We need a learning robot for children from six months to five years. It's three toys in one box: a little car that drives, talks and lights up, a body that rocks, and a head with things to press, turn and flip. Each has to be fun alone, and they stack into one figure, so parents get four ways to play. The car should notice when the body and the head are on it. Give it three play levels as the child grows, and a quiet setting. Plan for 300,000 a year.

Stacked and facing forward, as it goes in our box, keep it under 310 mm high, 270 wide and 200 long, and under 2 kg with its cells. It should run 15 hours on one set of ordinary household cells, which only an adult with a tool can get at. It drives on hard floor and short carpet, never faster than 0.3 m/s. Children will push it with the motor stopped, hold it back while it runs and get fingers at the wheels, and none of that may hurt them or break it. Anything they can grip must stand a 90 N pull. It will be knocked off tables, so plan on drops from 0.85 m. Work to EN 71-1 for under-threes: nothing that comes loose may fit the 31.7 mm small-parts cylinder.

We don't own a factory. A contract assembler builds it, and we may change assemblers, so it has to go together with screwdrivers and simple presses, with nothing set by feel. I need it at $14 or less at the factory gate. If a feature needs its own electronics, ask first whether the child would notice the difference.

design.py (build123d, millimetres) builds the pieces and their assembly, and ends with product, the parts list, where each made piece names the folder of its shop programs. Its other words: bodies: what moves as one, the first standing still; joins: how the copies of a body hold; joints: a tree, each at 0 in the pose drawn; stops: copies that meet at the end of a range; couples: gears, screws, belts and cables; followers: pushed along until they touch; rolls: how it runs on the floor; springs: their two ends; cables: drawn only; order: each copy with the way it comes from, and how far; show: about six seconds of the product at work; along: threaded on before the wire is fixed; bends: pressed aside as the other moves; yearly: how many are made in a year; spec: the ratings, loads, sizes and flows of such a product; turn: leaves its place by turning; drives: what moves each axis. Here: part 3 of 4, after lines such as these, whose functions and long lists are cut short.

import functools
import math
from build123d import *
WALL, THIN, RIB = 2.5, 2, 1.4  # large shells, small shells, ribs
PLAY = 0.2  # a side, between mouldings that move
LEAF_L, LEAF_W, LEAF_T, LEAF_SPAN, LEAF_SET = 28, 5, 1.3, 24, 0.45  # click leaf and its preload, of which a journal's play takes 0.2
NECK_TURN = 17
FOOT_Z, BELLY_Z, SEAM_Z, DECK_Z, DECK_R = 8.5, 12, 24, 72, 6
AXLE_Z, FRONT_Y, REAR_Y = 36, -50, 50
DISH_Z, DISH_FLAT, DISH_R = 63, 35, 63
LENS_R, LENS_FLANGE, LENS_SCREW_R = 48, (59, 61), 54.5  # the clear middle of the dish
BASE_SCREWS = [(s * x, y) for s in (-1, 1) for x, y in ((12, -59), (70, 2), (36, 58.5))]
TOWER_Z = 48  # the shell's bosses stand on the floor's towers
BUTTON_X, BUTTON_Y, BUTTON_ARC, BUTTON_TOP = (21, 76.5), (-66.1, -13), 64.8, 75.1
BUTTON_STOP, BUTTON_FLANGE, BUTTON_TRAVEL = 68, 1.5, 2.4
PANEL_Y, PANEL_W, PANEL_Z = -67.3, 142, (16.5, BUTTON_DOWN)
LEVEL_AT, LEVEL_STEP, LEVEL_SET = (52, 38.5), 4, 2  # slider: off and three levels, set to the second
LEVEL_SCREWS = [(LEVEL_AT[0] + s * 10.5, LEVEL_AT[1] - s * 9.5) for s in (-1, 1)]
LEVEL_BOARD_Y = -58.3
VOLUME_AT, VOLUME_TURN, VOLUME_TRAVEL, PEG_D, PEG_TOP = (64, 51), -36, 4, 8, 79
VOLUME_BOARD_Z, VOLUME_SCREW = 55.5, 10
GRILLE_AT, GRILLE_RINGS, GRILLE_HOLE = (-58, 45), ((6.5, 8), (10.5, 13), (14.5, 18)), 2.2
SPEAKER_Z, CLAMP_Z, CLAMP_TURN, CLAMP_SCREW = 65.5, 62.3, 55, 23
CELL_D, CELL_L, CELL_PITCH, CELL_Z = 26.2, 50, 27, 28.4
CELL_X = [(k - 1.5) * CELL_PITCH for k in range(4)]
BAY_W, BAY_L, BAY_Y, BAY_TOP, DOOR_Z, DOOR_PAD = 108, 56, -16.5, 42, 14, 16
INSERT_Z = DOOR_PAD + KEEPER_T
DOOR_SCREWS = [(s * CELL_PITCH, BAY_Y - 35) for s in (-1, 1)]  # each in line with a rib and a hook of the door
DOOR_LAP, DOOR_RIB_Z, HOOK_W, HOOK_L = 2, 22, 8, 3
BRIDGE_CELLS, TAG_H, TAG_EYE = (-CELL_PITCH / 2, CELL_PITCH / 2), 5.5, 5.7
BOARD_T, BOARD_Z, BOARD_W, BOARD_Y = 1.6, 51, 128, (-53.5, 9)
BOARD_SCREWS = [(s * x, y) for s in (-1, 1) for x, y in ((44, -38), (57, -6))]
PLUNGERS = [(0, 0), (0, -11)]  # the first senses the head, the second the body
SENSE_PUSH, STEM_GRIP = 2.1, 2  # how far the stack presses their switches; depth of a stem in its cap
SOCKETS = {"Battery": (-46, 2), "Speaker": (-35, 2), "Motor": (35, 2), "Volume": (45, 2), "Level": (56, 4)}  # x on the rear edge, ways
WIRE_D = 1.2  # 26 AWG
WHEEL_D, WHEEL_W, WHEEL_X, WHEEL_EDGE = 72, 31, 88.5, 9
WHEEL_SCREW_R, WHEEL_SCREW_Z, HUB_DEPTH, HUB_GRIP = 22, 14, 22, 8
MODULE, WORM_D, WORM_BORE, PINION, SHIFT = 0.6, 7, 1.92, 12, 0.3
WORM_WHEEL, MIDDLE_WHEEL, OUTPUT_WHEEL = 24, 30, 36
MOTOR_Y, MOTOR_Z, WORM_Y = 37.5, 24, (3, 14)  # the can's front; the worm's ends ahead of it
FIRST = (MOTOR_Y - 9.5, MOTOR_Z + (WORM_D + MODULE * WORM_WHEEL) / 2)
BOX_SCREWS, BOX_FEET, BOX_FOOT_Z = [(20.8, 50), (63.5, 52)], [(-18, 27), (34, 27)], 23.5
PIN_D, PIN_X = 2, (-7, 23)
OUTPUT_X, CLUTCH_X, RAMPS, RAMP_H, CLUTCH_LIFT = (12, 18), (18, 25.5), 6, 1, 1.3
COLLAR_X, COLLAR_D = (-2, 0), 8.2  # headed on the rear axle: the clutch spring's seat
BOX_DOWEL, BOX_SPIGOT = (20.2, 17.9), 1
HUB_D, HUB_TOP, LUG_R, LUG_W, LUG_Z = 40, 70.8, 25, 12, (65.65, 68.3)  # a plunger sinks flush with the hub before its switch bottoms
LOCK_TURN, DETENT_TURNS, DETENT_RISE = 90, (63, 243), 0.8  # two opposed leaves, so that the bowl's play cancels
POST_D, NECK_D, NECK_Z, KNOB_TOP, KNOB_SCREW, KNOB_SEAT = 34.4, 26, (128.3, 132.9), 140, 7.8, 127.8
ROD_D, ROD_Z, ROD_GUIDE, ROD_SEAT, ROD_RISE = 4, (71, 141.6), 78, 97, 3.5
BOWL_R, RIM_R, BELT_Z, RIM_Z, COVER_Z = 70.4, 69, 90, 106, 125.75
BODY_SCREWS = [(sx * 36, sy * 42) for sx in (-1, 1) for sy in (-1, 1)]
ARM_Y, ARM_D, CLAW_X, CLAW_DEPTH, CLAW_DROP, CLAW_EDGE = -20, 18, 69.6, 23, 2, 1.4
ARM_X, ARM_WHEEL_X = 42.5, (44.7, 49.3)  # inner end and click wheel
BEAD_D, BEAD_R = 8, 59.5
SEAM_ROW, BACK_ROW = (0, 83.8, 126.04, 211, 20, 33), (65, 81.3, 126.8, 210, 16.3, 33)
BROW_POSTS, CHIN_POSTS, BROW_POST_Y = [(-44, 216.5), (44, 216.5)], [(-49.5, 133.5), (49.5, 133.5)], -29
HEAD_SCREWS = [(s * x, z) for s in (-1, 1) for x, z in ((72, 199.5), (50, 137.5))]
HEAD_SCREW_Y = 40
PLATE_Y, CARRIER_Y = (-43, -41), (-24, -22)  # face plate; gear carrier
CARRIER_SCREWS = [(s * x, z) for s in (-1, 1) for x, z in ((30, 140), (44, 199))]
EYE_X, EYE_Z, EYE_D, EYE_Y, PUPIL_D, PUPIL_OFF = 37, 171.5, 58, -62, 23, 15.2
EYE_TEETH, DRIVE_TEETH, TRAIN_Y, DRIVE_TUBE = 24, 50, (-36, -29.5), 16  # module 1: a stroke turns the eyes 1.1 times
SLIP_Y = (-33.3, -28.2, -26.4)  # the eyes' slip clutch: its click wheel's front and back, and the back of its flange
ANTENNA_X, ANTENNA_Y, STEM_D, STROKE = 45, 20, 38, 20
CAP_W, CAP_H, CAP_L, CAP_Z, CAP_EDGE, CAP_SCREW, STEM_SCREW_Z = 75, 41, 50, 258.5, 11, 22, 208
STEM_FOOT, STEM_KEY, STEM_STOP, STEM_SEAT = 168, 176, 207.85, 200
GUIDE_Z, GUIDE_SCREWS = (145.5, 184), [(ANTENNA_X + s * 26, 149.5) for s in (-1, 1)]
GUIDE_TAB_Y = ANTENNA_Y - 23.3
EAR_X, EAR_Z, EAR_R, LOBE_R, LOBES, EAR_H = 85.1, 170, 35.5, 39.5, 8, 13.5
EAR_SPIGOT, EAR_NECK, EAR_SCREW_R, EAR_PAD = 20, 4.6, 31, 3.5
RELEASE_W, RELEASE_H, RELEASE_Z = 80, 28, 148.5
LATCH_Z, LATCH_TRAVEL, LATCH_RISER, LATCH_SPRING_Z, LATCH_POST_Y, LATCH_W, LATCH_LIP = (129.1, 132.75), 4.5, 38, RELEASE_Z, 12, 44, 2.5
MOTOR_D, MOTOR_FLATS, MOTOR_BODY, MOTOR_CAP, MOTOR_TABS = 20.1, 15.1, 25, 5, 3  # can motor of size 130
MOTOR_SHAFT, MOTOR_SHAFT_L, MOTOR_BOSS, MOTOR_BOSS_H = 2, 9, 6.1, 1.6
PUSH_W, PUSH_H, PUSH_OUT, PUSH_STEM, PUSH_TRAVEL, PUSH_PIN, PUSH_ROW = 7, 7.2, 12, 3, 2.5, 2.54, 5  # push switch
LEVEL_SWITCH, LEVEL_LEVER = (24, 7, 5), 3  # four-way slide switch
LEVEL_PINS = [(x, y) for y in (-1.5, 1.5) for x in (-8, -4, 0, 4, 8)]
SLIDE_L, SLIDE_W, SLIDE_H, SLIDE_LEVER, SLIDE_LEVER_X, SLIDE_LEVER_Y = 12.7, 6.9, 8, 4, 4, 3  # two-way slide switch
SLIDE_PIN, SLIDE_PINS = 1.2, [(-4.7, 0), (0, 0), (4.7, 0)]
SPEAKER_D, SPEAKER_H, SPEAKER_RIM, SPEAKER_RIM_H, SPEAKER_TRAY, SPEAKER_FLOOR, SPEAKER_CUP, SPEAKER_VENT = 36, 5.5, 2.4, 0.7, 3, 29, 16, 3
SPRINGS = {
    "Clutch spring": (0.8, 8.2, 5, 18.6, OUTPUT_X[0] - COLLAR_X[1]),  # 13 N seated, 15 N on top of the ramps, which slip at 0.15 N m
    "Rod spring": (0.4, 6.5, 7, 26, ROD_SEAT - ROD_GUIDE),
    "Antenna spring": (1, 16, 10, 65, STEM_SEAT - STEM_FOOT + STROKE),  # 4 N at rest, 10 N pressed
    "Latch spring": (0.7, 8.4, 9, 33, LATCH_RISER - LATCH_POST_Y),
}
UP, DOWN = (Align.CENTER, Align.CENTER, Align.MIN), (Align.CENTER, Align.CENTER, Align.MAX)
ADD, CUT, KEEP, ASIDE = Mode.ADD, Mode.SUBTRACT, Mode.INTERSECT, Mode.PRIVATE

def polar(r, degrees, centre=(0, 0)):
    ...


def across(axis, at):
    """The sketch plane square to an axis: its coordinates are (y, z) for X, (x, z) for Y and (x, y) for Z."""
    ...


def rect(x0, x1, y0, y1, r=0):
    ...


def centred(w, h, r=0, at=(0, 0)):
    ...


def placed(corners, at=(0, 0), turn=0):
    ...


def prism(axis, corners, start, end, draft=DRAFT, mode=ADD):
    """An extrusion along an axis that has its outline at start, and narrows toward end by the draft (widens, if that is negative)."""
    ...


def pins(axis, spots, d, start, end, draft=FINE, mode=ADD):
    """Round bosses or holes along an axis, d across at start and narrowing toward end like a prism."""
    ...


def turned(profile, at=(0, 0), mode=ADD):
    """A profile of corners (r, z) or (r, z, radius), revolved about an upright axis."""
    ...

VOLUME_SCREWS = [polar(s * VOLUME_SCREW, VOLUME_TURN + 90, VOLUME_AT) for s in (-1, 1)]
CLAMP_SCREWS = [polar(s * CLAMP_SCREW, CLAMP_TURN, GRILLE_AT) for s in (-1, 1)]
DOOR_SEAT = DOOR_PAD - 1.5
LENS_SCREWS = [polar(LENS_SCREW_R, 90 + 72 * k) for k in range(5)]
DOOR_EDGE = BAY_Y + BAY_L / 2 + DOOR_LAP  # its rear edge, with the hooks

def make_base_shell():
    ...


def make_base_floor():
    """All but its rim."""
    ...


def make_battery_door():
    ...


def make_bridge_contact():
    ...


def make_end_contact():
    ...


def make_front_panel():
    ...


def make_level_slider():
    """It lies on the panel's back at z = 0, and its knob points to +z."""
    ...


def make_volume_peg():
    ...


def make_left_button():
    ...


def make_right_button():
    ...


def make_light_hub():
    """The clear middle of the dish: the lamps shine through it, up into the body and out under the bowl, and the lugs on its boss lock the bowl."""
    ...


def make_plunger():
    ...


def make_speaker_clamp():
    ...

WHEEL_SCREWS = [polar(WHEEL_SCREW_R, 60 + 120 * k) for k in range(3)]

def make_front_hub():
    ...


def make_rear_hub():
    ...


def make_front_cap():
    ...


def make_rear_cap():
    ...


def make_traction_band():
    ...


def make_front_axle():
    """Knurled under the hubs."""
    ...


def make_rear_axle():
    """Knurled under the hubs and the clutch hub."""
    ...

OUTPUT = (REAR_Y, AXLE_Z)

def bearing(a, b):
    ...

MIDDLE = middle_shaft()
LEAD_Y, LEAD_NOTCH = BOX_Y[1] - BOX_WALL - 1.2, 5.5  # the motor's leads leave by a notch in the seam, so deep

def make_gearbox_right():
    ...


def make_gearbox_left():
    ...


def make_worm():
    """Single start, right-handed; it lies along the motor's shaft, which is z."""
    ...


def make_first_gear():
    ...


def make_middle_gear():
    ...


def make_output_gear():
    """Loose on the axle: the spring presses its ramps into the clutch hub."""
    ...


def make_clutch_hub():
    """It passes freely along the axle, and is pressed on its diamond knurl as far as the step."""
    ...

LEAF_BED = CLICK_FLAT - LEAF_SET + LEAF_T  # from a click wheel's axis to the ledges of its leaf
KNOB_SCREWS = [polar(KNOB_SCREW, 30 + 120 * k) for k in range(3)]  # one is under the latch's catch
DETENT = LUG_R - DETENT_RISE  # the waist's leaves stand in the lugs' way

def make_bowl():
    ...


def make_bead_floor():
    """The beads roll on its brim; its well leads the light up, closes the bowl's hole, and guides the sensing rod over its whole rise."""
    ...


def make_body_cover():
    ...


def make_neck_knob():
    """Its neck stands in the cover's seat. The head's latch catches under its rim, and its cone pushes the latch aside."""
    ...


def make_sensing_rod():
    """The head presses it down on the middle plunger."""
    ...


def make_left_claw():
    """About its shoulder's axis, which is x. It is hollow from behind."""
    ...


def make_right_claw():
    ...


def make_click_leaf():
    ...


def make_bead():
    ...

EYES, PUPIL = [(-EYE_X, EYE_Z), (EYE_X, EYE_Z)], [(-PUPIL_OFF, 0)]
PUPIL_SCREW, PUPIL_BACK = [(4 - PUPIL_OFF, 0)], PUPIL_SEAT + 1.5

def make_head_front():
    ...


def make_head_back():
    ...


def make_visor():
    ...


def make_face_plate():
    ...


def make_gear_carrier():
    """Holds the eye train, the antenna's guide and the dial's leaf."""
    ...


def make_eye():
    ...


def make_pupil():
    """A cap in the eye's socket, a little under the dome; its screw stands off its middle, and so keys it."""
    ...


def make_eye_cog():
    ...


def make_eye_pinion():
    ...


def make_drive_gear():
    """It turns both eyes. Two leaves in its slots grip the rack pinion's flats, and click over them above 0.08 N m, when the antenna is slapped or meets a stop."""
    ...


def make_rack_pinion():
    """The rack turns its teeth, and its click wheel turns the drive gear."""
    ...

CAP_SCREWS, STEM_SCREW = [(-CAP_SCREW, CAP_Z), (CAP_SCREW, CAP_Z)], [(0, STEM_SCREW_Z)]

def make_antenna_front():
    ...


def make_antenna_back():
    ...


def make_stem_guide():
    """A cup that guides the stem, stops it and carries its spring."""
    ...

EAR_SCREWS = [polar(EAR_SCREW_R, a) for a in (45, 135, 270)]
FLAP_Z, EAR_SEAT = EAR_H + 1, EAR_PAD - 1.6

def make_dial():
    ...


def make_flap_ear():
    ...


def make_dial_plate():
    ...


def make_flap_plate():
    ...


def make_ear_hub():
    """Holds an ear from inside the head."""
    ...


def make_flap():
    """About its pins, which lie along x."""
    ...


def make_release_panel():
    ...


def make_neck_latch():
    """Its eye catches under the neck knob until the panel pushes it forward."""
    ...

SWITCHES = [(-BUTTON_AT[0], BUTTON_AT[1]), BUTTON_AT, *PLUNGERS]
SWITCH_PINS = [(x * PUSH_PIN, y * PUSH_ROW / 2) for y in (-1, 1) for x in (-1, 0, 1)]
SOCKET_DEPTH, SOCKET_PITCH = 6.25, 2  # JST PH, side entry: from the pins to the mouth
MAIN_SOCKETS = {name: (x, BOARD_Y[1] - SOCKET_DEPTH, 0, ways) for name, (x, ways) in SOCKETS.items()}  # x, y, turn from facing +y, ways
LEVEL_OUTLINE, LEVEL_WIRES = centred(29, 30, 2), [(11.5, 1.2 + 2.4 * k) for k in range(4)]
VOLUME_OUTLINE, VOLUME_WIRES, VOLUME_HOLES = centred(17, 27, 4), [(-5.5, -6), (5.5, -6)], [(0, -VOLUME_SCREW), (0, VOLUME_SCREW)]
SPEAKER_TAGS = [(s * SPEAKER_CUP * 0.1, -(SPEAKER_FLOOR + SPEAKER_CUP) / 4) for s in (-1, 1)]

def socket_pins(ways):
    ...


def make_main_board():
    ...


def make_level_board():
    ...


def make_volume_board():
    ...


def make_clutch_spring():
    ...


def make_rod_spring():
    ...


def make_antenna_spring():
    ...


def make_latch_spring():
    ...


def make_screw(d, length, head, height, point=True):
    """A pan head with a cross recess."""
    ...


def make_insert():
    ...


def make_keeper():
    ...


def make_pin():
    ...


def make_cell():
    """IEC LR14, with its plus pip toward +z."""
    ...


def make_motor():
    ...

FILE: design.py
def make_motor_shaft():
    with BuildPart() as shaft:
        pins("Z", [(0, 0)], MOTOR_SHAFT, -MOTOR_BOSS_H - 0.9, MOTOR_SHAFT_L, 0)
        chamfer(shaft.edges().group_by(Axis.Z)[-1], 0.2)
    return shaft.part


def make_speaker_basket():
    a, b, g = SPEAKER_D / 2 - SPEAKER_RIM - 0.8, SPEAKER_FLOOR / 2, -SPEAKER_RIM_H
    with BuildPart() as basket:
        turned([(0, -SPEAKER_TRAY), (b, -SPEAKER_TRAY), (a, g), (SPEAKER_D / 2, g), (SPEAKER_D / 2, g - 0.5), (a + 0.5, g - 0.5), (b + 0.4, -SPEAKER_TRAY - 0.5), (0, -SPEAKER_TRAY - 0.5)])
        with PolarLocations((SPEAKER_CUP + SPEAKER_FLOOR) / 4, 6):
            Cylinder(SPEAKER_VENT / 2, 100, mode=CUT)
        with Locations((0, 0, -SPEAKER_H)):
            Cylinder(SPEAKER_CUP / 2, SPEAKER_H - SPEAKER_TRAY, align=UP)  # the magnet in its cup
        fillet(basket.edges().group_by(Axis.Z)[0], 0.5)
    return basket.part


def make_speaker_cone():
    a, g, c = SPEAKER_D / 2 - SPEAKER_RIM, -SPEAKER_RIM_H, SPEAKER_CUP * 0.36
    roll, low = 0.07 * SPEAKER_D, -SPEAKER_TRAY + 0.6
    with BuildPart() as cone:
        with BuildSketch(Plane.XZ):  # rim, roll, cone and dome: one curve drawn twice, 0.25 mm apart
            with BuildLine():
                for up in (0, 0.25):
                    Line((a - 0.02, g + up), (a - 0.8, g + up))
                    ThreePointArc((a - 0.8, g + up), (a - 0.8 - roll / 2, g + up + 0.1 * roll), (a - 0.8 - roll, g + up))
                    Line((a - 0.8 - roll, g + up), (c, low + up))
                    ThreePointArc((c, low + up), (c / 2, low + up + 0.19 * c), (0, low + up + 0.25 * c))
                Line((a - 0.02, g), (a - 0.02, g + 0.25))
                Line((0, low + 0.25 * c), (0, low + 0.25 * c + 0.25))
            make_face()
        revolve(axis=Axis.Z)
    return cone.part


def make_speaker_gasket():
    with BuildPart() as gasket:
        Cylinder(SPEAKER_D / 2, SPEAKER_RIM_H, align=DOWN)
        Cylinder(SPEAKER_D / 2 - SPEAKER_RIM, SPEAKER_RIM_H, align=DOWN, mode=CUT)
    return gasket.part


def make_speaker_terminals():
    wide = (SPEAKER_FLOOR - SPEAKER_CUP) / 2 - 0.6
    with BuildPart() as terminals:
        with Locations((0, SPEAKER_TAGS[0][1], -SPEAKER_TRAY - 0.5)):
            Box(SPEAKER_CUP * 0.38, wide, 0.6, align=DOWN)
        with Locations(*[(x, y, -SPEAKER_TRAY - 1.1) for x, y in SPEAKER_TAGS]):
            Cylinder(min(wide, SPEAKER_CUP * 0.2) * 0.4, 0.2, align=DOWN)  # solder
    return terminals.part


def make_push_switch():
    with BuildPart() as body:
        prism("Z", centred(PUSH_W, PUSH_W), 0, PUSH_H, 0)
        prism("Z", centred(PUSH_STEM + 0.2, PUSH_STEM + 0.2), PUSH_H - 1, PUSH_H, 0, CUT)
        prism("Z", centred(PUSH_STEM + 1.2, PUSH_STEM + 1.2), PUSH_H - 0.75, PUSH_H - 1.75 - PUSH_TRAVEL, 0, CUT)
        pins("Z", SWITCH_PINS, 0.6, 0, -3.5, 0)
    return body.part


def make_push_stem():
    with BuildPart() as stem:
        prism("Z", centred(PUSH_STEM + 1, PUSH_STEM + 1), PUSH_H - 1.75, PUSH_H - 0.75, 0)
        prism("Z", centred(PUSH_STEM, PUSH_STEM), PUSH_H - 0.75, PUSH_OUT, 0)
    return stem.part


def make_level_switch():
    """It stands on the board, and its lever slides along x."""
    length, width, height = LEVEL_SWITCH
    run = LEVEL_LEVER + 3 * LEVEL_STEP
    with BuildPart() as body:
        prism("Z", centred(length, width), 0, height, 0)
        prism("Z", centred(run, LEVEL_LEVER + 0.2), height - 0.5, height, 0, CUT)
        prism("Z", centred(run + 2, LEVEL_LEVER + 1.7), height - 2.1, height - 0.5, 0, CUT)
        pins("Z", LEVEL_PINS, 0.7, 0, -3.2, 0)
    return body.part


def make_level_lever():
    height = LEVEL_SWITCH[2]
    with BuildPart() as lever:
        prism("Z", centred(LEVEL_LEVER + 1.5, LEVEL_LEVER + 1.5), height - 2.05, height - 0.55, 0)
        prism("Z", centred(LEVEL_LEVER, LEVEL_LEVER), height - 0.55, height + 4, 0)
    return lever.part


def make_volume_switch():
    with BuildPart() as body:
        Box(SLIDE_L - 0.4, SLIDE_W - 0.4, SLIDE_H, align=UP)  # base
        with Locations((0, 0, SLIDE_H)):
            Box(SLIDE_L, SLIDE_W, SLIDE_H - 0.8, align=DOWN)  # steel frame folded round it
            Box(SLIDE_LEVER_X + VOLUME_TRAVEL + 0.2, SLIDE_LEVER_Y + 0.2, 2, mode=CUT)
        with Locations(*[(x, y, -1.2) for x, y in SLIDE_PINS]):
            Box(SLIDE_PIN, 0.4, 4)
    return body.part


def make_volume_lever():
    with BuildPart() as lever:  # at the -x end of its travel
        with Locations((-VOLUME_TRAVEL / 2, 0, SLIDE_H - 0.95)):
            Box(SLIDE_LEVER_X, SLIDE_LEVER_Y, SLIDE_LEVER + 0.95, align=UP)
    return lever.part


def make_socket(ways):
    """JST PH, side entry: its pins lie on y = 0 and its mouth faces +y."""
    with BuildPart() as socket:
        prism("Z", rect(-ways - 0.95, ways + 0.95, -0.5, SOCKET_DEPTH), 0, 4.8, 0)
        prism("Y", rect(-ways - 0.4, ways + 0.4, 0.6, 4.2), 1.2, SOCKET_DEPTH, 0, CUT)
        prism("Y", rect(-0.5, 0.5, 4, 4.8), 3, SOCKET_DEPTH, 0, CUT)  # key
        pins("Z", socket_pins(ways), 0.5, 0, -3.4, 0)
    return socket.part


def make_plug(ways):
    with BuildPart() as plug:
        prism("Y", rect(-ways - 0.42, ways + 0.42, 0.58, 4.22), 1.2, SOCKET_DEPTH, 0)
        prism("Y", rect(-0.45, 0.45, 4, 4.7), 3.1, SOCKET_DEPTH, 0)  # key
        prism("Y", rect(-ways - 0.9, ways + 0.9, 0.3, 4.7), SOCKET_DEPTH, SOCKET_DEPTH + 1.8, 0)
    return plug.part


# ---------------------------------------------------------------- Places

HEAD = Rot(0, 0, NECK_TURN)
BEADS = {"Blue": (-68, 80), "Green": (65, 142), "Red": (100, 155), "Yellow": (30, 168), "Lilac": (12, 115)}  # degrees round the floor


def facing(axis, spots, at, way=1):
    """Places whose z points along an axis (way 1) or against it."""
    direction = Vector(*(way * (axis == k) for k in "XYZ"))
    return [Plane(across(axis, at).from_local_coords(spot), x_dir=across(axis, 0).x_dir, z_dir=direction).location for spot in spots]


def meshing(a, b, teeth_a, teeth_b, turn_a):
    """How far gear b is turned to mesh with gear a."""
    line = bearing(a, b)
    return line + 180 + 180 / teeth_b + (line - turn_a) * teeth_a / teeth_b


def on_head(*point):
    return [round(v, 3) for v in (HEAD * Pos(*point)).position]


FIRST_TURN = -90
MIDDLE_TURN = meshing(FIRST, MIDDLE, PINION, MIDDLE_WHEEL, FIRST_TURN)
OUTPUT_TURN = meshing(MIDDLE, OUTPUT, PINION, OUTPUT_WHEEL, MIDDLE_TURN)
ON_AXLE = facing("X", [OUTPUT], 0)[0] * Rot(0, 0, OUTPUT_TURN)
ON_MOTOR = facing("Y", [(0, MOTOR_Z)], MOTOR_Y, -1)[0]
FRONT_WHEELS, REAR_WHEELS = ([facing("X", [(y, AXLE_Z)], s * WHEEL_X, s)[0] for s in (-1, 1)] for y in (FRONT_Y, REAR_Y))
ON_LEVEL = facing("Y", [LEVEL_AT], LEVEL_BOARD_Y, -1)[0]
LEVEL_RISE = (LEVEL_SET - 1.5) * LEVEL_STEP
ON_VOLUME = Pos(*VOLUME_AT) * Rot(0, 0, VOLUME_TURN)
ON_SPEAKER = Pos(*GRILLE_AT, SPEAKER_Z)
ON_SOCKET = {name: Pos(x, y, BOARD_Z) * Rot(0, 0, turn) for name, (x, y, turn, _) in MAIN_SOCKETS.items()}
SMALL_SOCKETS = [ON_SOCKET[name] for name, (_, ways) in SOCKETS.items() if ways == 2]
FRONT_WALL, REAR_WALL = Pos(0, BAY_Y - BAY_L / 2, BAY_TOP), Pos(0, BAY_Y + BAY_L / 2, BAY_TOP) * Rot(0, 0, 180)
ARM_LEAVES = [Pos(s * sum(ARM_WHEEL_X) / 2, ARM_Y, RIM_Z - LEAF_BED) for s in (-1, 1)]
WAIST_LEAVES = [Rot(0, 0, turn) * Pos(DETENT, 0, DISH_Z + WALL + 0.1 + LEAF_W / 2) * Rot(0, 90, 0) for turn in DETENT_TURNS]
ON_EYES = [HEAD * place for place in facing("Y", EYES, 0)]
ON_DRIVE = HEAD * facing("Y", [(0, EYE_Z)], 0)[0]
SLIP_LEAVES = [ON_DRIVE * Rot(0, 0, turn) * Pos(LEAF_BED - LEAF_T, 0, SLIP_Y[0] - 0.1 + LEAF_W / 2) * Rot(0, 90, 0) for turn in (0, 180)]
ON_ANTENNA = HEAD * Pos(ANTENNA_X, ANTENNA_Y)
RIGHT_EAR, LEFT_EAR = (HEAD * Plane((s * EAR_X, 0, EAR_Z), x_dir=(0, s, 0), z_dir=(s, 0, 0)).location for s in (-1, 1))

if __name__ == "__main__":
    screw, long_screw, small_screw = make_screw(2.9, 9.5, 5.5, 2.4), make_screw(2.9, 13, 5.5, 2.4), make_screw(2.2, 6.5, 4.2, 1.8)
    door_screw, insert, pin, cell, bead, leaf = make_screw(3, 6, 5.6, 2.4, False), make_insert(), make_pin(), make_cell(), make_bead(), make_click_leaf()
    front_hub, front_cap, rear_hub, rear_cap, band = make_front_hub(), make_front_cap(), make_rear_hub(), make_rear_cap(), make_traction_band()
    bridge, end_contact, plunger, switch, stem = make_bridge_contact(), make_end_contact(), make_plunger(), make_push_switch(), make_push_stem()
    socket, plug, eye, pupil, pinion, ear_hub, keeper = make_socket(2), make_plug(2), make_eye(), make_pupil(), make_eye_pinion(), make_ear_hub(), make_keeper()
    assembly = Compound(children=[
        make_base_floor(),  # Base floor-1
        make_base_shell(),  # Base shell-1
        *[place * screw for place in facing("Z", BASE_SCREWS, TOWER_Z - WALL, -1)],  # Base screw
        make_battery_door(),  # Battery door-1
        *[place * insert for place in facing("Z", DOOR_SCREWS, INSERT_Z, -1)],  # Door insert
        *[place * door_screw for place in facing("Z", DOOR_SCREWS, DOOR_SEAT, -1)],  # Door screw
        *[Pos(*at, DOOR_PAD) * keeper for at in DOOR_SCREWS],  # Screw keeper
        *[place * bridge for place in (FRONT_WALL * Pos(-CELL_PITCH, 0), FRONT_WALL * Pos(CELL_PITCH, 0), REAR_WALL)],  # Bridge contact
        *[REAR_WALL * Pos(x, 0) * end_contact for x in (CELL_X[3], CELL_X[0])],  # End contact
        *[facing("Y", [(x, CELL_Z)], BAY_Y, (-1) ** k)[0] * cell for k, x in enumerate(CELL_X)],  # Cell
        make_front_panel(),  # Front panel-1
        facing("Y", [LEVEL_AT], PANEL_Y + THIN + 0.1, -1)[0] * Pos(0, LEVEL_RISE) * make_level_slider(),  # Level slider-1
        ON_LEVEL * Pos(0, 0, -BOARD_T) * make_level_board(),  # Level board-1
        ON_LEVEL * Rot(0, 0, 90) * make_level_switch(),  # Level switch-1
        ON_LEVEL * Pos(0, LEVEL_RISE) * make_level_lever(),  # Level lever-1
        *[place * small_screw for place in facing("Y", LEVEL_SCREWS, LEVEL_BOARD_Y + BOARD_T)],  # Level screw
        ON_VOLUME * Pos(VOLUME_TRAVEL / 2, 0) * make_volume_peg(),  # Volume peg-1
        ON_VOLUME * Pos(0, 0, VOLUME_BOARD_Z - BOARD_T) * make_volume_board(),  # Volume board-1
        ON_VOLUME * Pos(0, 0, VOLUME_BOARD_Z) * make_volume_switch(),  # Volume switch-1
        ON_VOLUME * Pos(VOLUME_TRAVEL, 0, VOLUME_BOARD_Z) * make_volume_lever(),  # Volume lever-1
        *[place * small_screw for place in facing("Z", VOLUME_SCREWS, VOLUME_BOARD_Z - BOARD_T, -1)],  # Volume screw
        make_right_button(),  # Right button-1
        make_left_button(),  # Left button-1
        make_light_hub(),  # Light hub-1
        *[place * small_screw for place in facing("Z", LENS_SCREWS, LENS_FLANGE[0], -1)],  # Lens screw
        *[Pos(*at, BOARD_Z + PUSH_OUT - SENSE_PUSH) * plunger for at in PLUNGERS],  # Plunger
        Pos(0, 0, BOARD_Z - BOARD_T) * make_main_board(),  # Main board-1
        *[Pos(*at, BOARD_Z) * switch for at in SWITCHES],  # Push switch
        *[Pos(*at, BOARD_Z - SENSE_PUSH * (at in PLUNGERS)) * stem for at in SWITCHES],  # Push stem
        *[place * socket for place in SMALL_SOCKETS],  # Socket
        *[place * plug for place in SMALL_SOCKETS],  # Plug
        ON_SOCKET["Level"] * make_socket(SOCKETS["Level"][1]),  # Level socket-1
        ON_SOCKET["Level"] * make_plug(SOCKETS["Level"][1]),  # Level plug-1
        *[place * screw for place in facing("Z", BOARD_SCREWS, BOARD_Z - BOARD_T, -1)],  # Board screw
        ON_SPEAKER * make_speaker_basket(),  # Speaker basket-1
        ON_SPEAKER * make_speaker_cone(),  # Speaker cone-1
        ON_SPEAKER * make_speaker_gasket(),  # Speaker gasket-1
        ON_SPEAKER * make_speaker_terminals(),  # Speaker terminals-1
        Pos(*GRILLE_AT, CLAMP_Z) * Rot(0, 0, CLAMP_TURN) * make_speaker_clamp(),  # Speaker clamp-1
        *[place * small_screw for place in facing("Z", CLAMP_SCREWS, CLAMP_Z - THIN, -1)],  # Clamp screw
        make_gearbox_right(),  # Gearbox right-1
        make_gearbox_left(),  # Gearbox left-1
        *[place * small_screw for place in facing("X", BOX_SCREWS, -THIN - BOX_SPIGOT, -1)],  # Gearbox screw
        *[place * screw for place in facing("Z", BOX_FEET, BOX_FOOT_Z + 2.2)],  # Foot screw
        *[place * pin for place in facing("X", [FIRST, MIDDLE], PIN_X[0])],  # Gear pin
        ON_MOTOR * make_motor(),  # Motor-1
        ON_MOTOR * make_motor_shaft(),  # Motor shaft-1
        ON_MOTOR * Rot(0, 0, 90) * make_worm(),  # Worm-1
        facing("X", [FIRST], 0)[0] * Rot(0, 0, FIRST_TURN) * make_first_gear(),  # First gear-1
        facing("X", [MIDDLE], 0)[0] * Rot(0, 0, MIDDLE_TURN) * make_middle_gear(),  # Middle gear-1
        ON_AXLE * make_rear_axle(),  # Rear axle-1
        ON_AXLE * make_output_gear(),  # Output gear-1
        ON_AXLE * make_clutch_hub(),  # Clutch hub-1
        ON_AXLE * Pos(0, 0, COLLAR_X[1]) * make_clutch_spring(),  # Clutch spring-1
        *[place * rear_hub for place in REAR_WHEELS],  # Rear hub
        *[place * band for place in REAR_WHEELS],  # Traction band
        *[place * rear_cap for place in REAR_WHEELS],  # Rear cap
        facing("X", [(FRONT_Y, AXLE_Z)], 0)[0] * make_front_axle(),  # Front axle-1
        *[place * front_hub for place in FRONT_WHEELS],  # Front hub
        *[place * front_cap for place in FRONT_WHEELS],  # Front cap
        *[wheel * place * screw for wheel in FRONT_WHEELS + REAR_WHEELS for place in facing("Z", WHEEL_SCREWS, WHEEL_SCREW_Z - WALL, -1)],  # Wheel screw
        make_bowl(),  # Bowl-1
        make_bead_floor(),  # Bead floor-1
        make_body_cover(),  # Body cover-1
        *[place * long_screw for place in facing("Z", BODY_SCREWS, RIM_Z - 2 * THIN, -1)],  # Body screw
        make_neck_knob(),  # Neck knob-1
        *[place * screw for place in facing("Z", KNOB_SCREWS, NECK_Z[0] - THIN, -1)],  # Knob screw
        make_sensing_rod(),  # Sensing rod-1
        Pos(0, 0, ROD_GUIDE) * make_rod_spring(),  # Rod spring-1
        Pos(0, ARM_Y, RIM_Z) * make_right_claw(),  # Right claw-1
        Pos(0, ARM_Y, RIM_Z) * make_left_claw(),  # Left claw-1
        *[place * leaf for place in ARM_LEAVES + WAIST_LEAVES],  # Click leaf
        *[Pos(*polar(BEAD_R, a), RIM_Z + BEAD_D / 2) * bead for a in BEADS["Blue"]],  # Blue bead
        *[Pos(*polar(BEAD_R, a), RIM_Z + BEAD_D / 2) * bead for a in BEADS["Green"]],  # Green bead
        *[Pos(*polar(BEAD_R, a), RIM_Z + BEAD_D / 2) * bead for a in BEADS["Red"]],  # Red bead
        *[Pos(*polar(BEAD_R, a), RIM_Z + BEAD_D / 2) * bead for a in BEADS["Yellow"]],  # Yellow bead
        *[Pos(*polar(BEAD_R, a), RIM_Z + BEAD_D / 2) * bead for a in BEADS["Lilac"]],  # Lilac bead
        HEAD * make_head_front(),  # Head front-1
        HEAD * make_head_back(),  # Head back-1
        *[HEAD * place * screw for place in facing("Y", HEAD_SCREWS, HEAD_SCREW_Y + WALL)],  # Head screw
        HEAD * make_visor(),  # Visor-1
        *[HEAD * place * screw for place in facing("Y", BROW_POSTS, BROW_POST_Y + WALL)],  # Brow screw
        *[HEAD * place * screw for place in facing("Y", CHIN_POSTS, PLATE_Y[1])],  # Chin screw
        HEAD * make_face_plate(),  # Face plate-1
        HEAD * make_gear_carrier(),  # Gear carrier-1
        *[HEAD * place * screw for place in facing("Y", CARRIER_SCREWS, CARRIER_Y[1])],  # Carrier screw
        *[place * eye for place in ON_EYES],  # Eye
        *[place * pupil for place in ON_EYES],  # Pupil
        *[place * Pos(*PUPIL_SCREW[0], PUPIL_BACK) * small_screw for place in ON_EYES],  # Pupil screw
        ON_EYES[0] * make_eye_cog(),  # Eye cog-1
        *[place * pinion for place in ON_EYES],  # Eye pinion
        *[place * Pos(0, 0, TRAIN_Y[0] + THIN) * screw for place in ON_EYES],  # Eye screw
        ON_DRIVE * make_drive_gear(),  # Drive gear-1
        ON_DRIVE * make_rack_pinion(),  # Rack pinion-1
        ON_ANTENNA * make_antenna_front(),  # Antenna front-1
        ON_ANTENNA * make_antenna_back(),  # Antenna back-1
        *[ON_ANTENNA * place * screw for place in facing("Y", CAP_SCREWS + STEM_SCREW, 1 + WALL)],  # Antenna screw
        ON_ANTENNA * Pos(0, 0, STEM_FOOT - STROKE) * make_antenna_spring(),  # Antenna spring-1
        ON_ANTENNA * make_stem_guide(),  # Stem guide-1
        *[HEAD * place * screw for place in facing("Y", GUIDE_SCREWS, GUIDE_TAB_Y + THIN + 0.2)],  # Guide screw
        RIGHT_EAR * make_flap_ear(),  # Flap ear-1
        RIGHT_EAR * make_flap_plate(),  # Flap plate-1
        RIGHT_EAR * Pos(0, 0, FLAP_Z) * make_flap(),  # Flap-1
        LEFT_EAR * make_dial(),  # Dial-1
        LEFT_EAR * make_dial_plate(),  # Dial plate-1
        *[ear * place * small_screw for ear in (RIGHT_EAR, LEFT_EAR) for place in facing("Z", EAR_SCREWS, EAR_SEAT, -1)],  # Ear screw
        *[ear * ear_hub for ear in (RIGHT_EAR, LEFT_EAR)],  # Ear hub
        *[ear * facing("Z", [(0, 0)], -EAR_NECK - THIN, -1)[0] * screw for ear in (RIGHT_EAR, LEFT_EAR)],  # Hub screw
        HEAD * facing("Y", [(EAR_X - EAR_NECK - 7, EAR_Z)], -LEAF_BED)[0] * leaf,  # Click leaf-5
        *[place * leaf for place in SLIP_LEAVES],  # Click leaf
        HEAD * make_release_panel(),  # Release panel-1
        HEAD * make_neck_latch(),  # Neck latch-1
        HEAD * facing("Y", [(0, LATCH_SPRING_Z)], LATCH_RISER, -1)[0] * screw,  # Latch screw-1
        HEAD * facing("Y", [(0, LATCH_SPRING_Z)], LATCH_POST_Y)[0] * make_latch_spring(),  # Latch spring-1
    ])


# ---------------------------------------------------------------- Product

RED, BLUE, PURPLE, YELLOW, WHITE, NATURAL = "#d81e1e plastic", "#3db4e0 plastic", "#9a3bb8 plastic", "#f5c40f plastic", "#f2f2f2 plastic", "#ece8dc plastic"
POM = "acetal (POM)"
PULL_TEST = 90  # N that wheels, arms and ears must bear
MADE = {
    ("ABS", RED): ["Base floor", "Base shell", "Battery door", "Level slider", "Flap ear", "Release panel"],
    ("ABS", BLUE): ["Right button", "Left button", "Front hub", "Front cap", "Rear hub", "Rear cap", "Antenna front", "Antenna back", "Dial", "Dial plate", "Flap plate"],
    ("ABS", PURPLE): ["Front panel", "Bowl", "Right claw", "Left claw", "Eye cog", "Flap"],
    ("ABS", YELLOW): ["Head front", "Head back", "Face plate", "Gear carrier"],
    ("ABS", WHITE): ["Volume peg", "Eye", "Gearbox right", "Gearbox left", "Speaker clamp", "Stem guide"],
    ("ABS", "black plastic"): ["Pupil"],
    ("PC", "clear"): ["Light hub", "Bead floor", "Body cover", "Neck knob", "Visor"],
    (POM, NATURAL): ["Worm", "Middle gear", "Clutch hub", "Plunger", "Sensing rod", "Click leaf", "Drive gear", "Neck latch"],
    ("PA6", NATURAL): ["First gear", "Output gear", "Eye pinion", "Rack pinion", "Ear hub"],
    ("TPE", "black rubber"): ["Traction band"],
    ("cold-heading steel C10C", "zinc steel"): ["Front axle", "Rear axle"],
    ("phosphor bronze", "nickel"): ["Bridge contact", "End contact"],
    ("spring steel", "steel"): list(SPRINGS),
    ("FR4", "green"): ["Main board", "Level board", "Volume board"],
}
pieces = {name: {"folder": name.lower().replace(" ", "_"), "material": material, "finish": finish} for (material, finish), names in MADE.items() for name in names}
for colour, shade in zip(BEADS, ("#1e78dc", "#5cb82e", "#d81e1e", "#f5c40f", "#b98ae8")):
    pieces[f"{colour} bead"] = {"bought": "solid plastic ball, 8 mm", "material": "ABS", "finish": f"{shade} plastic", "grams": 0.28, "rattles": True}

SCREWS = {
    "TAPPING 2.9x9.5": ["Base", "Board", "Foot", "Wheel", "Head", "Brow", "Chin", "Carrier", "Eye", "Antenna", "Guide", "Hub", "Latch", "Knob"],
    "TAPPING 2.9x13": ["Body"],
    "TAPPING 2.2x6.5": ["Level", "Volume", "Clamp", "Gearbox", "Lens", "Ear", "Pupil"],
    "ISO7045 M3x6": ["Door"],
}
pieces |= {f"{name} screw": {"bought": size} for size, names in SCREWS.items() for name in names}
SPEAKER = ("Speaker basket", "Speaker cone", "Speaker gasket", "Speaker terminals")
for names, bought, parts in (
    (("Motor", "Motor shaft"), "small brushed DC motor 130, 6 V, 12500 rpm, 4 ohm, rated 1.25 mN m at 0.38 A, stall 6.2 mN m at 1.5 A, knurled shaft, two leads soldered on", (("steel", "zinc steel", 16.6), ("steel", "steel", 0.27))),
    (("Push switch", "Push stem"), "PCB latching push switch 7 x 7, momentary version", (("pa66", "black plastic", 0.62), ("pom", "white plastic", 0.08))),
    (("Level switch", "Level lever"), "slide switch DP4T, 4 positions, 24 x 7, 4 mm steps, 2 A", (("zinc steel", "zinc steel", 2.4), ("pom", "black plastic", 0.2))),
    (("Volume switch", "Volume lever"), "slide switch SPDT, 12.7 x 6.9, 4 mm travel, lever 4", (("zinc steel", "zinc steel", 1.54), ("pom", "black plastic", 0.3))),
    (("Socket",), "JST PH socket, 2 ways, side entry, 2 A", (("pa66", "white plastic", 0.2),)),
    (("Plug",), "JST PH plug, 2 ways, with crimped contacts, 2 A", (("pa66", "white plastic", 0.1),)),
    (("Level socket",), "JST PH socket, 4 ways, side entry, 2 A", (("pa66", "white plastic", 0.3),)),
    (("Level plug",), "JST PH plug, 4 ways, with crimped contacts, 2 A", (("pa66", "white plastic", 0.2),)),
    (SPEAKER, "small loudspeaker 36 x 5.5, 8 ohm, 0.5 W, two leads soldered on",
     (("zinc steel", "zinc steel", 8.5), ("paper or polyester film", "black", 0.26), ("grey board", "grey", 0.15), ("epoxy board with solder pads", "green", 0.057))),
    (("Cell",), "alkaline cell C (LR14), 1.5 V, 7 Ah", (("steel", "nickel", 67),)),
):
    pieces |= {name: {"bought": bought, "material": material, "finish": finish, "grams": grams} for name, (material, finish, grams) in zip(names, parts)}
pieces["Screw keeper"] = {"bought": "nylon retaining washer for M3, 6 x 0.5", "material": "PA6", "finish": NATURAL, "grams": 0.012}
pieces |= {"Door insert": {"bought": "INSERT M3x4"}, "Gear pin": {"bought": "ISO2338 2x30"}}
for name in ("Click leaf", "Bridge contact", "End contact", "Speaker cone"):
    pieces[name]["flexible"] = True


def copies(name, *numbers):
    return [f"{name}-{k}" for k in numbers]


def one(*names):
    return [f"{name}-1" for name in names]


def hinge(name, on, moves, at, axis, **more):
    return {"name": name, "type": "hinge", "on": on, "moves": moves, "at": list(at), "axis": list(axis), **more}


def slide(name, on, moves, at, axis, travel, **more):
    return {"name": name, "type": "slide", "on": on, "moves": moves, "at": list(at), "axis": list(axis), "range": travel, **more}


def coupling(name, on, moves, z, travel, **more):
    """Two of the stacked toys: the upper one turns on the lower, and comes off it."""
    return {"name": name, "type": "turn-slide", "on": on, "moves": moves, "at": [0, 0, z], "axis": [0, 0, 1], "range": travel, "comes_out": True, **more}


def put(what, way=None, travel=0, **more):
    what = [what] if isinstance(what, str) else what
    return {"put": what, **({"from": list(way), "travel": travel} if way else {}), **more}


def group(name, *steps):
    return {"group": name, "steps": list(steps)}


X, Y, Z, NX, NY, NZ = (1, 0, 0), (0, 1, 0), (0, 0, 1), (-1, 0, 0), (0, -1, 0), (0, 0, -1)
LEFT, BACK, RIGHT, FRONT = (on_head(*way) for way in (X, Y, NX, NY))  # the head's own directions
DOOR_TILT, LIFT_OFF = 10, 20
VOLUME_WAY = (*polar(1, VOLUME_TURN), 0)
BEAD_COPIES = [copy for colour in BEADS for copy in copies(f"{colour} bead", 1, 2)]


def wheel_steps(kind, k):
    """Closes a wheel aside, and presses it on its axle."""
    out, inward, first = (NX, X, 1) if k == 1 else (X, NX, 4)
    first += 6 * (kind == "Rear")
    band = [put(f"Traction band-{k}", out, 15)] if kind == "Rear" else []
    return [group(f"{kind} wheel {k}", put(f"{kind} hub-{k}"), *band, put(f"{kind} cap-{k}", out, 15), put(copies("Wheel screw", first, first + 1, first + 2), inward, 25)), put(f"@{kind} wheel {k}", out, 30)]


def lead(colour, start, *way, plug, pin):
    """A wire from its terminal through places with their headings, into a plug on the main board."""
    x, y, turn, ways = MAIN_SOCKETS[plug]
    end = (*placed([(socket_pins(ways)[-pin][0], SOCKET_DEPTH + 1.8)], (x, y), turn)[0], PLUG_Z), (*polar(1, turn - 90), 0)
    return {"d": WIRE_D, "finish": f"{colour} plastic", "through": [["base", [round(v, 2) for v in at], [round(v, 3) for v in heading]] for at, heading in (start, *way, end)]}


PLUG_Z, TAG_Y, TAG_Z = BOARD_Z + 2.5, BAY_Y + BAY_L / 2, BAY_TOP + TAG_EYE
MOTOR_TAG_X = MOTOR_D / 3

# The leads from the floor and the panel are long enough to be plugged in while the shell lies open beside the floor
CABLES = [
    lead("red", ((CELL_X[0], TAG_Y, TAG_Z), (1, 0.6, 0)), ((-29, 24, 48), Y), ((-29, 38, 45), Y), ((-42, 47, 44), NX), ((-58, 47, 45), NX), ((-66, 42, 48), (0, -1, 0.3)), ((-57, 37, 51), X),
         ((-45, 25, PLUG_Z), NY), plug="Battery", pin=1),
    lead("black", ((CELL_X[3], TAG_Y, TAG_Z), (-1, 0.5, 0)), ((25, 15, 46), NX), ((-25, 15, 45.5), NX), ((-50, 16, 45.5), (-1, 0.2, 0)), ((-59, 26, 48), Y), ((-53, 32, 51), (1, 0, 0.3)), ((-47, 25, PLUG_Z), NY), plug="Battery", pin=2),
    lead("red", ((MOTOR_TAG_X, LEAD_Y, MOTOR_Z), (-1, 0, 1)), ((4.6, LEAD_Y, 30), Z), ((4.6, LEAD_Y, 42.5), Z), ((9, LEAD_Y + 0.6, 46.8), X), ((36, 65.8, 45), X), ((50, 54, 43), NY), ((44, 36, 46), (-0.6, -1, 0.3)),
         ((36, 19, PLUG_Z), NY), plug="Motor", pin=1),
    lead("blue", ((-MOTOR_TAG_X, LEAD_Y, MOTOR_Z), X), ((-2, LEAD_Y, MOTOR_Z + 0.5), (1, 0, 0.2)), ((3, LEAD_Y, 30), Z), ((3, LEAD_Y, 43), Z), ((9, LEAD_Y + 0.6, 48.4), X), ((36, 65.8, 46.6), X), ((48, 54, 44.5), NY),
         ((42, 36, 47), (-0.6, -1, 0.3)), ((34, 19, PLUG_Z), NY), plug="Motor", pin=2),
    *[lead(colour, ((GRILLE_AT[0] + x, GRILLE_AT[1] + y, SPEAKER_Z - SPEAKER_TRAY - 1.3), (0.5, 0, -1)), ((-46 + x, 33 + x, 57), (1, -0.3, -0.1)), ((-35 + x / 1.6, 20, 55.5), (0, -1, -0.2)), plug="Speaker", pin=pin)
      for colour, pin, (x, y) in zip(("white", "yellow"), (2, 1), SPEAKER_TAGS)],
    *[lead(colour, ((x, y, VOLUME_BOARD_Z - BOARD_T), NZ), ((x - 3, y - 8, 46), (-0.4, -1, 0)), ((47.5 - 1.5 * pin, 20, PLUG_Z - 1), (-0.1, -1, 0.2)), plug="Volume", pin=pin)
      for colour, pin, (x, y) in zip(("green", "grey"), (2, 1), placed(VOLUME_WIRES, VOLUME_AT, VOLUME_TURN))],
    *[lead(colour, ((LEVEL_AT[0] + x, LEVEL_BOARD_Y + BOARD_T, LEVEL_AT[1] + z), Y), ((63, -48, 41.2 + 1.6 * k), (0, 1, -0.1)), ((60.5, -20, 28 + 1.6 * k), Y), ((60.5, 8, 24 + 1.6 * k), Y),
           ((73, 25, 25 + 1.6 * k), (0.2, 1, 0.1)), ((68 - 1.5 * k, 41, 38), (-0.4, 0, 1)), ((59 - 2 * k, 21, PLUG_Z), NY), plug="Level", pin=k + 1)
      for k, (colour, (x, z)) in enumerate(zip(("red", "orange", "yellow", "black"), LEVEL_WIRES))],
]

ORDER = [
    group("floor",  # bought fitted, with the battery leads soldered on
          put("Base floor-1"),
          put(copies("Door insert", 1, 2), NZ, 12),
          put(copies("Bridge contact", 1, 2, 3) + copies("End contact", 1, 2), NZ, 42)),
    put("@floor"),
    group("gearbox",
          put("Gearbox right-1"),
          put(copies("Gear pin", 1, 2), X, 12),
          group("motor", put(one("Motor", "Motor shaft")), put("Worm-1", NY, 8)),
          put("@motor", X, 30),
          put("First gear-1", X, 30),
          put("Middle gear-1", X, 25),
          group("clutch", put("Rear axle-1"), put("Clutch spring-1", X, 112), put("Output gear-1", X, 100), put("Clutch hub-1", X, 95)),
          put("@clutch", X, 140),
          put("Gearbox left-1", X, 112),
          put(copies("Gearbox screw", 1, 2), NX, 20)),
    put("@gearbox", Z, 40),
    put(copies("Foot screw", 1, 2), Z, 42),
    put("Front axle-1", Z, 20),
    group("panel",
          put("Front panel-1"),
          put("Level slider-1", Y, 15),
          group("level board", put("Level board-1"), put(one("Level switch", "Level lever"), NY, 6)),  # bought soldered, with its four leads on
          put("@level board", Y, 15),
          put(copies("Level screw", 1, 2), Y, 10)),
    put("@panel", Z, 45),
    group("top",
          put("Base shell-1"),
          put(one("Right button", "Left button", "Light hub", "Volume peg"), NZ, 58),
          put(copies("Lens screw", 1, 2, 3, 4, 5), NZ, 45),
          put(one(*SPEAKER), NZ, 48),
          put("Speaker clamp-1", NZ, 45),
          put(copies("Clamp screw", 1, 2), NZ, 45),
          group("volume board", put("Volume board-1"), put(one("Volume switch", "Volume lever"), Z, 6)),  # bought soldered, with its two leads on
          put("@volume board", NZ, 48),
          put(copies("Volume screw", 1, 2), NZ, 40),
          group("main board",  # bought with its switches and sockets soldered on
                put("Main board-1"),
                *[put([f"Push switch-{k}", f"Push stem-{k}"], Z, 6) for k in range(1, 5)],
                put(copies("Plunger", 1, 2), Z, 6),
                put(copies("Socket", 1, 2, 3, 4) + one("Level socket"), Z, 6)),
          put("@main board", NZ, 50),
          put(copies("Board screw", 1, 2, 3, 4), NZ, 38),
          put(copies("Plug", 1, 2, 3, 4) + one("Level plug"), Y, 8)),  # last, with the shell lying open beside the floor
    put("@top", Z, 45),
    put(copies("Base screw", *range(1, 7)), NZ, 50),
    *[step for kind in ("Front", "Rear") for k in (1, 2) for step in wheel_steps(kind, k)],
    put(copies("Cell", 1, 2, 3, 4), NZ, 45),
    put(copies("Screw keeper", 1, 2), NZ, 12),
    put("Battery door-1", turn={"at": [0, DOOR_EDGE + PLAY, BELLY_Z + 1], "axis": list(X), "angle": DOOR_TILT}, path=[[0, *polar(HOOK_L + 0.8, 180 + DOOR_TILT)], [0, 0, -20]]),  # hooked in, and swung shut
    put(copies("Door screw", 1, 2), NZ, 12),  # driven through their keepers, which then hold them in the door
    group("body",
          put("Bowl-1"),
          put(copies("Click leaf", 1, 2, 3, 4), Z, 45),
          put(one("Right claw", "Left claw"), Z, 20),
          put("Bead floor-1", Z, 60),
          put("Rod spring-1", Z, 58),
          put("Sensing rod-1", Z, 60),
          put(BEAD_COPIES, Z, 25),
          group("cover", put("Body cover-1"), put("Neck knob-1", Z, 10), put(copies("Knob screw", 1, 2, 3), NZ, 35)),
          put("@cover", Z, 40),
          put(copies("Body screw", 1, 2, 3, 4), NZ, 55)),
    group("head",
          put("Face plate-1"),
          put(copies("Eye pinion", 1, 2), BACK, 25),
          put("Eye cog-1", FRONT, 10),
          *[step for k in (1, 2) for step in (group(f"eye {k}", put(f"Eye-{k}"), put(f"Pupil-{k}", FRONT, 10), put(f"Pupil screw-{k}", BACK, 22)), put(f"@eye {k}", FRONT, 15))],
          put(copies("Eye screw", 1, 2), BACK, 25),
          put("Drive gear-1", BACK, 15),
          put(copies("Click leaf", 6, 7), BACK, 12),
          put("Rack pinion-1", BACK, 15),
          put("Visor-1", FRONT, 35),
          put(copies("Chin screw", 1, 2), BACK, 30),
          put("Gear carrier-1", BACK, 55),
          put(copies("Carrier screw", 1, 2, 3, 4), BACK, 75),
          put("Click leaf-5", BACK, 55),
          put("Head front-1", BACK, 90),
          put(copies("Brow screw", 1, 2), BACK, 35),
          group("antenna",
                put("Antenna front-1"), put("Antenna back-1", BACK, 15), put(copies("Antenna screw", 1, 2, 3), BACK, 35),
                put("Antenna spring-1", NZ, 35), put("Stem guide-1", NZ, 45)),
          put("@antenna", BACK, 50),
          put(copies("Guide screw", 1, 2), BACK, 55),
          group("red ear",
                put("Flap ear-1"),
                put("Flap-1", LEFT, 60, turn={"at": on_head(-EAR_X - FLAP_Z, 0, EAR_Z), "axis": BACK, "angle": 90}),
                put("Flap plate-1", LEFT, 16), put(copies("Ear screw", 1, 2, 3), LEFT, 12), put("Ear hub-1", LEFT, 8), put("Hub screw-1", LEFT, 20)),
          put("@red ear", BACK, 85),
          group("dial", put("Dial-1"), put("Dial plate-1", RIGHT, 8), put(copies("Ear screw", 4, 5, 6), RIGHT, 12), put("Ear hub-2", RIGHT, 8), put("Hub screw-2", RIGHT, 20)),
          put("@dial", BACK, 85),
          put("Latch spring-1", BACK, 35),
          group("back", put("Head back-1"), put("Release panel-1", FRONT, 70), put("Neck latch-1", FRONT, 45), put("Latch screw-1", FRONT, 65)),
          put("@back", BACK, 72),
          put(copies("Head screw", 1, 2, 3, 4), BACK, 35)),
    group("figure", put("@head"), put("@body", NZ, LIFT_OFF, aside={name: [LATCH_TRAVEL * v for v in FRONT] for name in one("Neck latch", "Release panel", "Latch screw")})),
    put("@figure", Z, LIFT_OFF, turn={"at": [0, 0, DISH_Z], "axis": list(Z), "angle": LOCK_TURN}),
]

product = {
    "name": "4-in-1 learning toy robot",
    "yearly": 300000,
    "pieces": pieces,
    "bodies": {
        "base": one("Base floor"),
        "output gear": one("Output gear"),
        "rear axle": one("Rear axle", "Clutch hub", "Clutch spring") + copies("Rear hub", 1, 2) + copies("Rear cap", 1, 2) + copies("Traction band", 1, 2) + copies("Wheel screw", *range(7, 13)),
        "front axle": one("Front axle") + copies("Front hub", 1, 2) + copies("Front cap", 1, 2) + copies("Wheel screw", *range(1, 7)),
        "middle gear": one("Middle gear"),
        "first gear": one("First gear"),
        "rotor": one("Motor shaft", "Worm"),
        "right button": one("Right button", "Push stem"),
        "left button": ["Left button-1", "Push stem-2"],
        "head plunger": ["Plunger-1", "Push stem-3"],
        "body plunger": ["Plunger-2", "Push stem-4"],
        "level slider": one("Level slider", "Level lever"),
        "volume peg": one("Volume peg", "Volume lever"),
        "sensing rod": one("Sensing rod"),
        "body": one("Bowl", "Bead floor", "Body cover", "Neck knob", "Rod spring") + copies("Body screw", 1, 2, 3, 4) + copies("Knob screw", 1, 2, 3) + copies("Click leaf", 1, 2, 3, 4) + BEAD_COPIES,
        "right claw": one("Right claw"),
        "left claw": one("Left claw"),
        "head": one("Head front", "Head back", "Visor", "Face plate", "Gear carrier", "Stem guide", "Antenna spring", "Latch spring", "Flap ear", "Flap plate", "Ear hub", "Hub screw") + ["Click leaf-5"]
        + copies("Head screw", 1, 2, 3, 4) + copies("Carrier screw", 1, 2, 3, 4) + copies("Brow screw", 1, 2) + copies("Chin screw", 1, 2) + copies("Guide screw", 1, 2) + copies("Ear screw", 1, 2, 3),
        "antenna": one("Antenna front", "Antenna back") + copies("Antenna screw", 1, 2, 3),
        "drive gear": one("Drive gear", "Rack pinion") + copies("Click leaf", 6, 7),
        "right eye": one("Eye", "Pupil", "Pupil screw", "Eye cog", "Eye pinion", "Eye screw"),
        "left eye": ["Eye-2", "Pupil-2", "Pupil screw-2", "Eye pinion-2", "Eye screw-2"],
        "dial": one("Dial", "Dial plate") + ["Ear hub-2", "Hub screw-2"] + copies("Ear screw", 4, 5, 6),
        "flap": one("Flap"),
        "latch": one("Release panel", "Neck latch", "Latch screw"),
    },
    "joins": [
        *[[f"{kind} hub-{k}", f"{kind} axle-1", "press"] for kind in ("Front", "Rear") for k in (1, 2)],
        *[[f"Traction band-{k}", f"Rear hub-{k}", "press"] for k in (1, 2)],  # stretched on, and keyed
        ["Right button-1", "Push stem-1", "press"], ["Left button-1", "Push stem-2", "press"],
        *[[f"Screw keeper-{k}", f"Door screw-{k}", "press"] for k in (1, 2)],
        ["Clutch hub-1", "Rear axle-1", "press"], ["Worm-1", "Motor shaft-1", "press"],
        *[[insert, "Base floor-1", "press"] for insert in copies("Door insert", 1, 2)],  # set hot, so that the plastic fills their knurls
        *[[contact_, "Base floor-1", "snap"] for contact_ in copies("Bridge contact", 1, 2, 3) + copies("End contact", 1, 2)],
        *[[part, "Main board-1", "solder"] for part in copies("Push switch", 1, 2, 3, 4) + copies("Socket", 1, 2, 3, 4) + one("Level socket")],
        ["Level switch-1", "Level board-1", "solder"], ["Volume switch-1", "Volume board-1", "solder"],
        *[[f"Plug-{k}", f"Socket-{k}", "press"] for k in range(1, 5)], ["Level plug-1", "Level socket-1", "press"],
    ],
    "joints": [
        hinge("rear wheels", "base", "rear axle", (0, *OUTPUT), X),
        slide("clutch", "rear axle", "output gear", (OUTPUT_X[0], *OUTPUT), NX, [0, CLUTCH_LIFT]),
        hinge("front wheels", "base", "front axle", (0, FRONT_Y, AXLE_Z), X),
        hinge("middle gear", "base", "middle gear", (0, *MIDDLE), X),
        hinge("first gear", "base", "first gear", (0, *FIRST), X),
        hinge("rotor", "base", "rotor", (0, MOTOR_Y, MOTOR_Z), Y),
        slide("right button", "base", "right button", (*SWITCHES[0], BUTTON_TOP), NZ, [0, BUTTON_TRAVEL]),
        slide("left button", "base", "left button", (*SWITCHES[1], BUTTON_TOP), NZ, [0, BUTTON_TRAVEL]),
        # Both are drawn pressed by the stack; their switches lift them when it is taken off
        *[slide(f"{name} sensor", "base", f"{name} plunger", (*at, HUB_TOP), NZ, [-SENSE_PUSH, PUSH_TRAVEL - SENSE_PUSH]) for name, at in zip(("head", "body"), PLUNGERS)],
        slide("level", "base", "level slider", (LEVEL_AT[0], PANEL_Y, LEVEL_AT[1]), Z, [-LEVEL_SET * LEVEL_STEP, (3 - LEVEL_SET) * LEVEL_STEP], holds_by=one("Level switch", "Level lever")),
        slide("volume", "base", "volume peg", (*VOLUME_AT, DECK_Z), VOLUME_WAY, [-VOLUME_TRAVEL, 0], holds_by=one("Volume switch", "Volume lever")),
        # At the open end of its bayonet the body lifts off, and the head does when its release is pressed
        coupling("waist", "base", "body", DISH_Z, {"turn": [0, LOCK_TURN], "slide": [0, LIFT_OFF]}, after={"waist.turn": LOCK_TURN}, holds_by=["Click leaf-3", "Light hub-1"]),
        slide("rod", "body", "sensing rod", (0, 0, ROD_GUIDE), Z, [0, ROD_RISE]),
        hinge("right arm", "body", "right claw", (-BOWL_R, ARM_Y, RIM_Z), X, holds_by=["Click leaf-1", "Right claw-1"]),
        hinge("left arm", "body", "left claw", (BOWL_R, ARM_Y, RIM_Z), X, holds_by=["Click leaf-2", "Left claw-1"]),
        coupling("neck", "body", "head", COVER_Z, {"turn": [-180, 180], "slide": [0, LIFT_OFF]}, after={"release": LATCH_TRAVEL}, holds_by="hand"),
        slide("antenna", "head", "antenna", on_head(ANTENNA_X, ANTENNA_Y, CAP_Z), NZ, [0, STROKE]),
        hinge("drive gear", "head", "drive gear", on_head(0, 0, EYE_Z), BACK),
        hinge("right eye", "head", "right eye", on_head(-EYE_X, PLATE_Y[0], EYE_Z), BACK),
        hinge("left eye", "head", "left eye", on_head(EYE_X, PLATE_Y[0], EYE_Z), BACK),
        hinge("dial", "head", "dial", on_head(EAR_X, 0, EAR_Z), LEFT, holds_by=["Click leaf-5", "Ear hub-2"]),
        hinge("flap", "head", "flap", on_head(-EAR_X - FLAP_Z, 0, EAR_Z), BACK, range=[0, 180], holds_by="hand"),
        slide("release", "head", "latch", on_head(0, BACK_ROW[0], RELEASE_Z), FRONT, [0, LATCH_TRAVEL]),
    ],
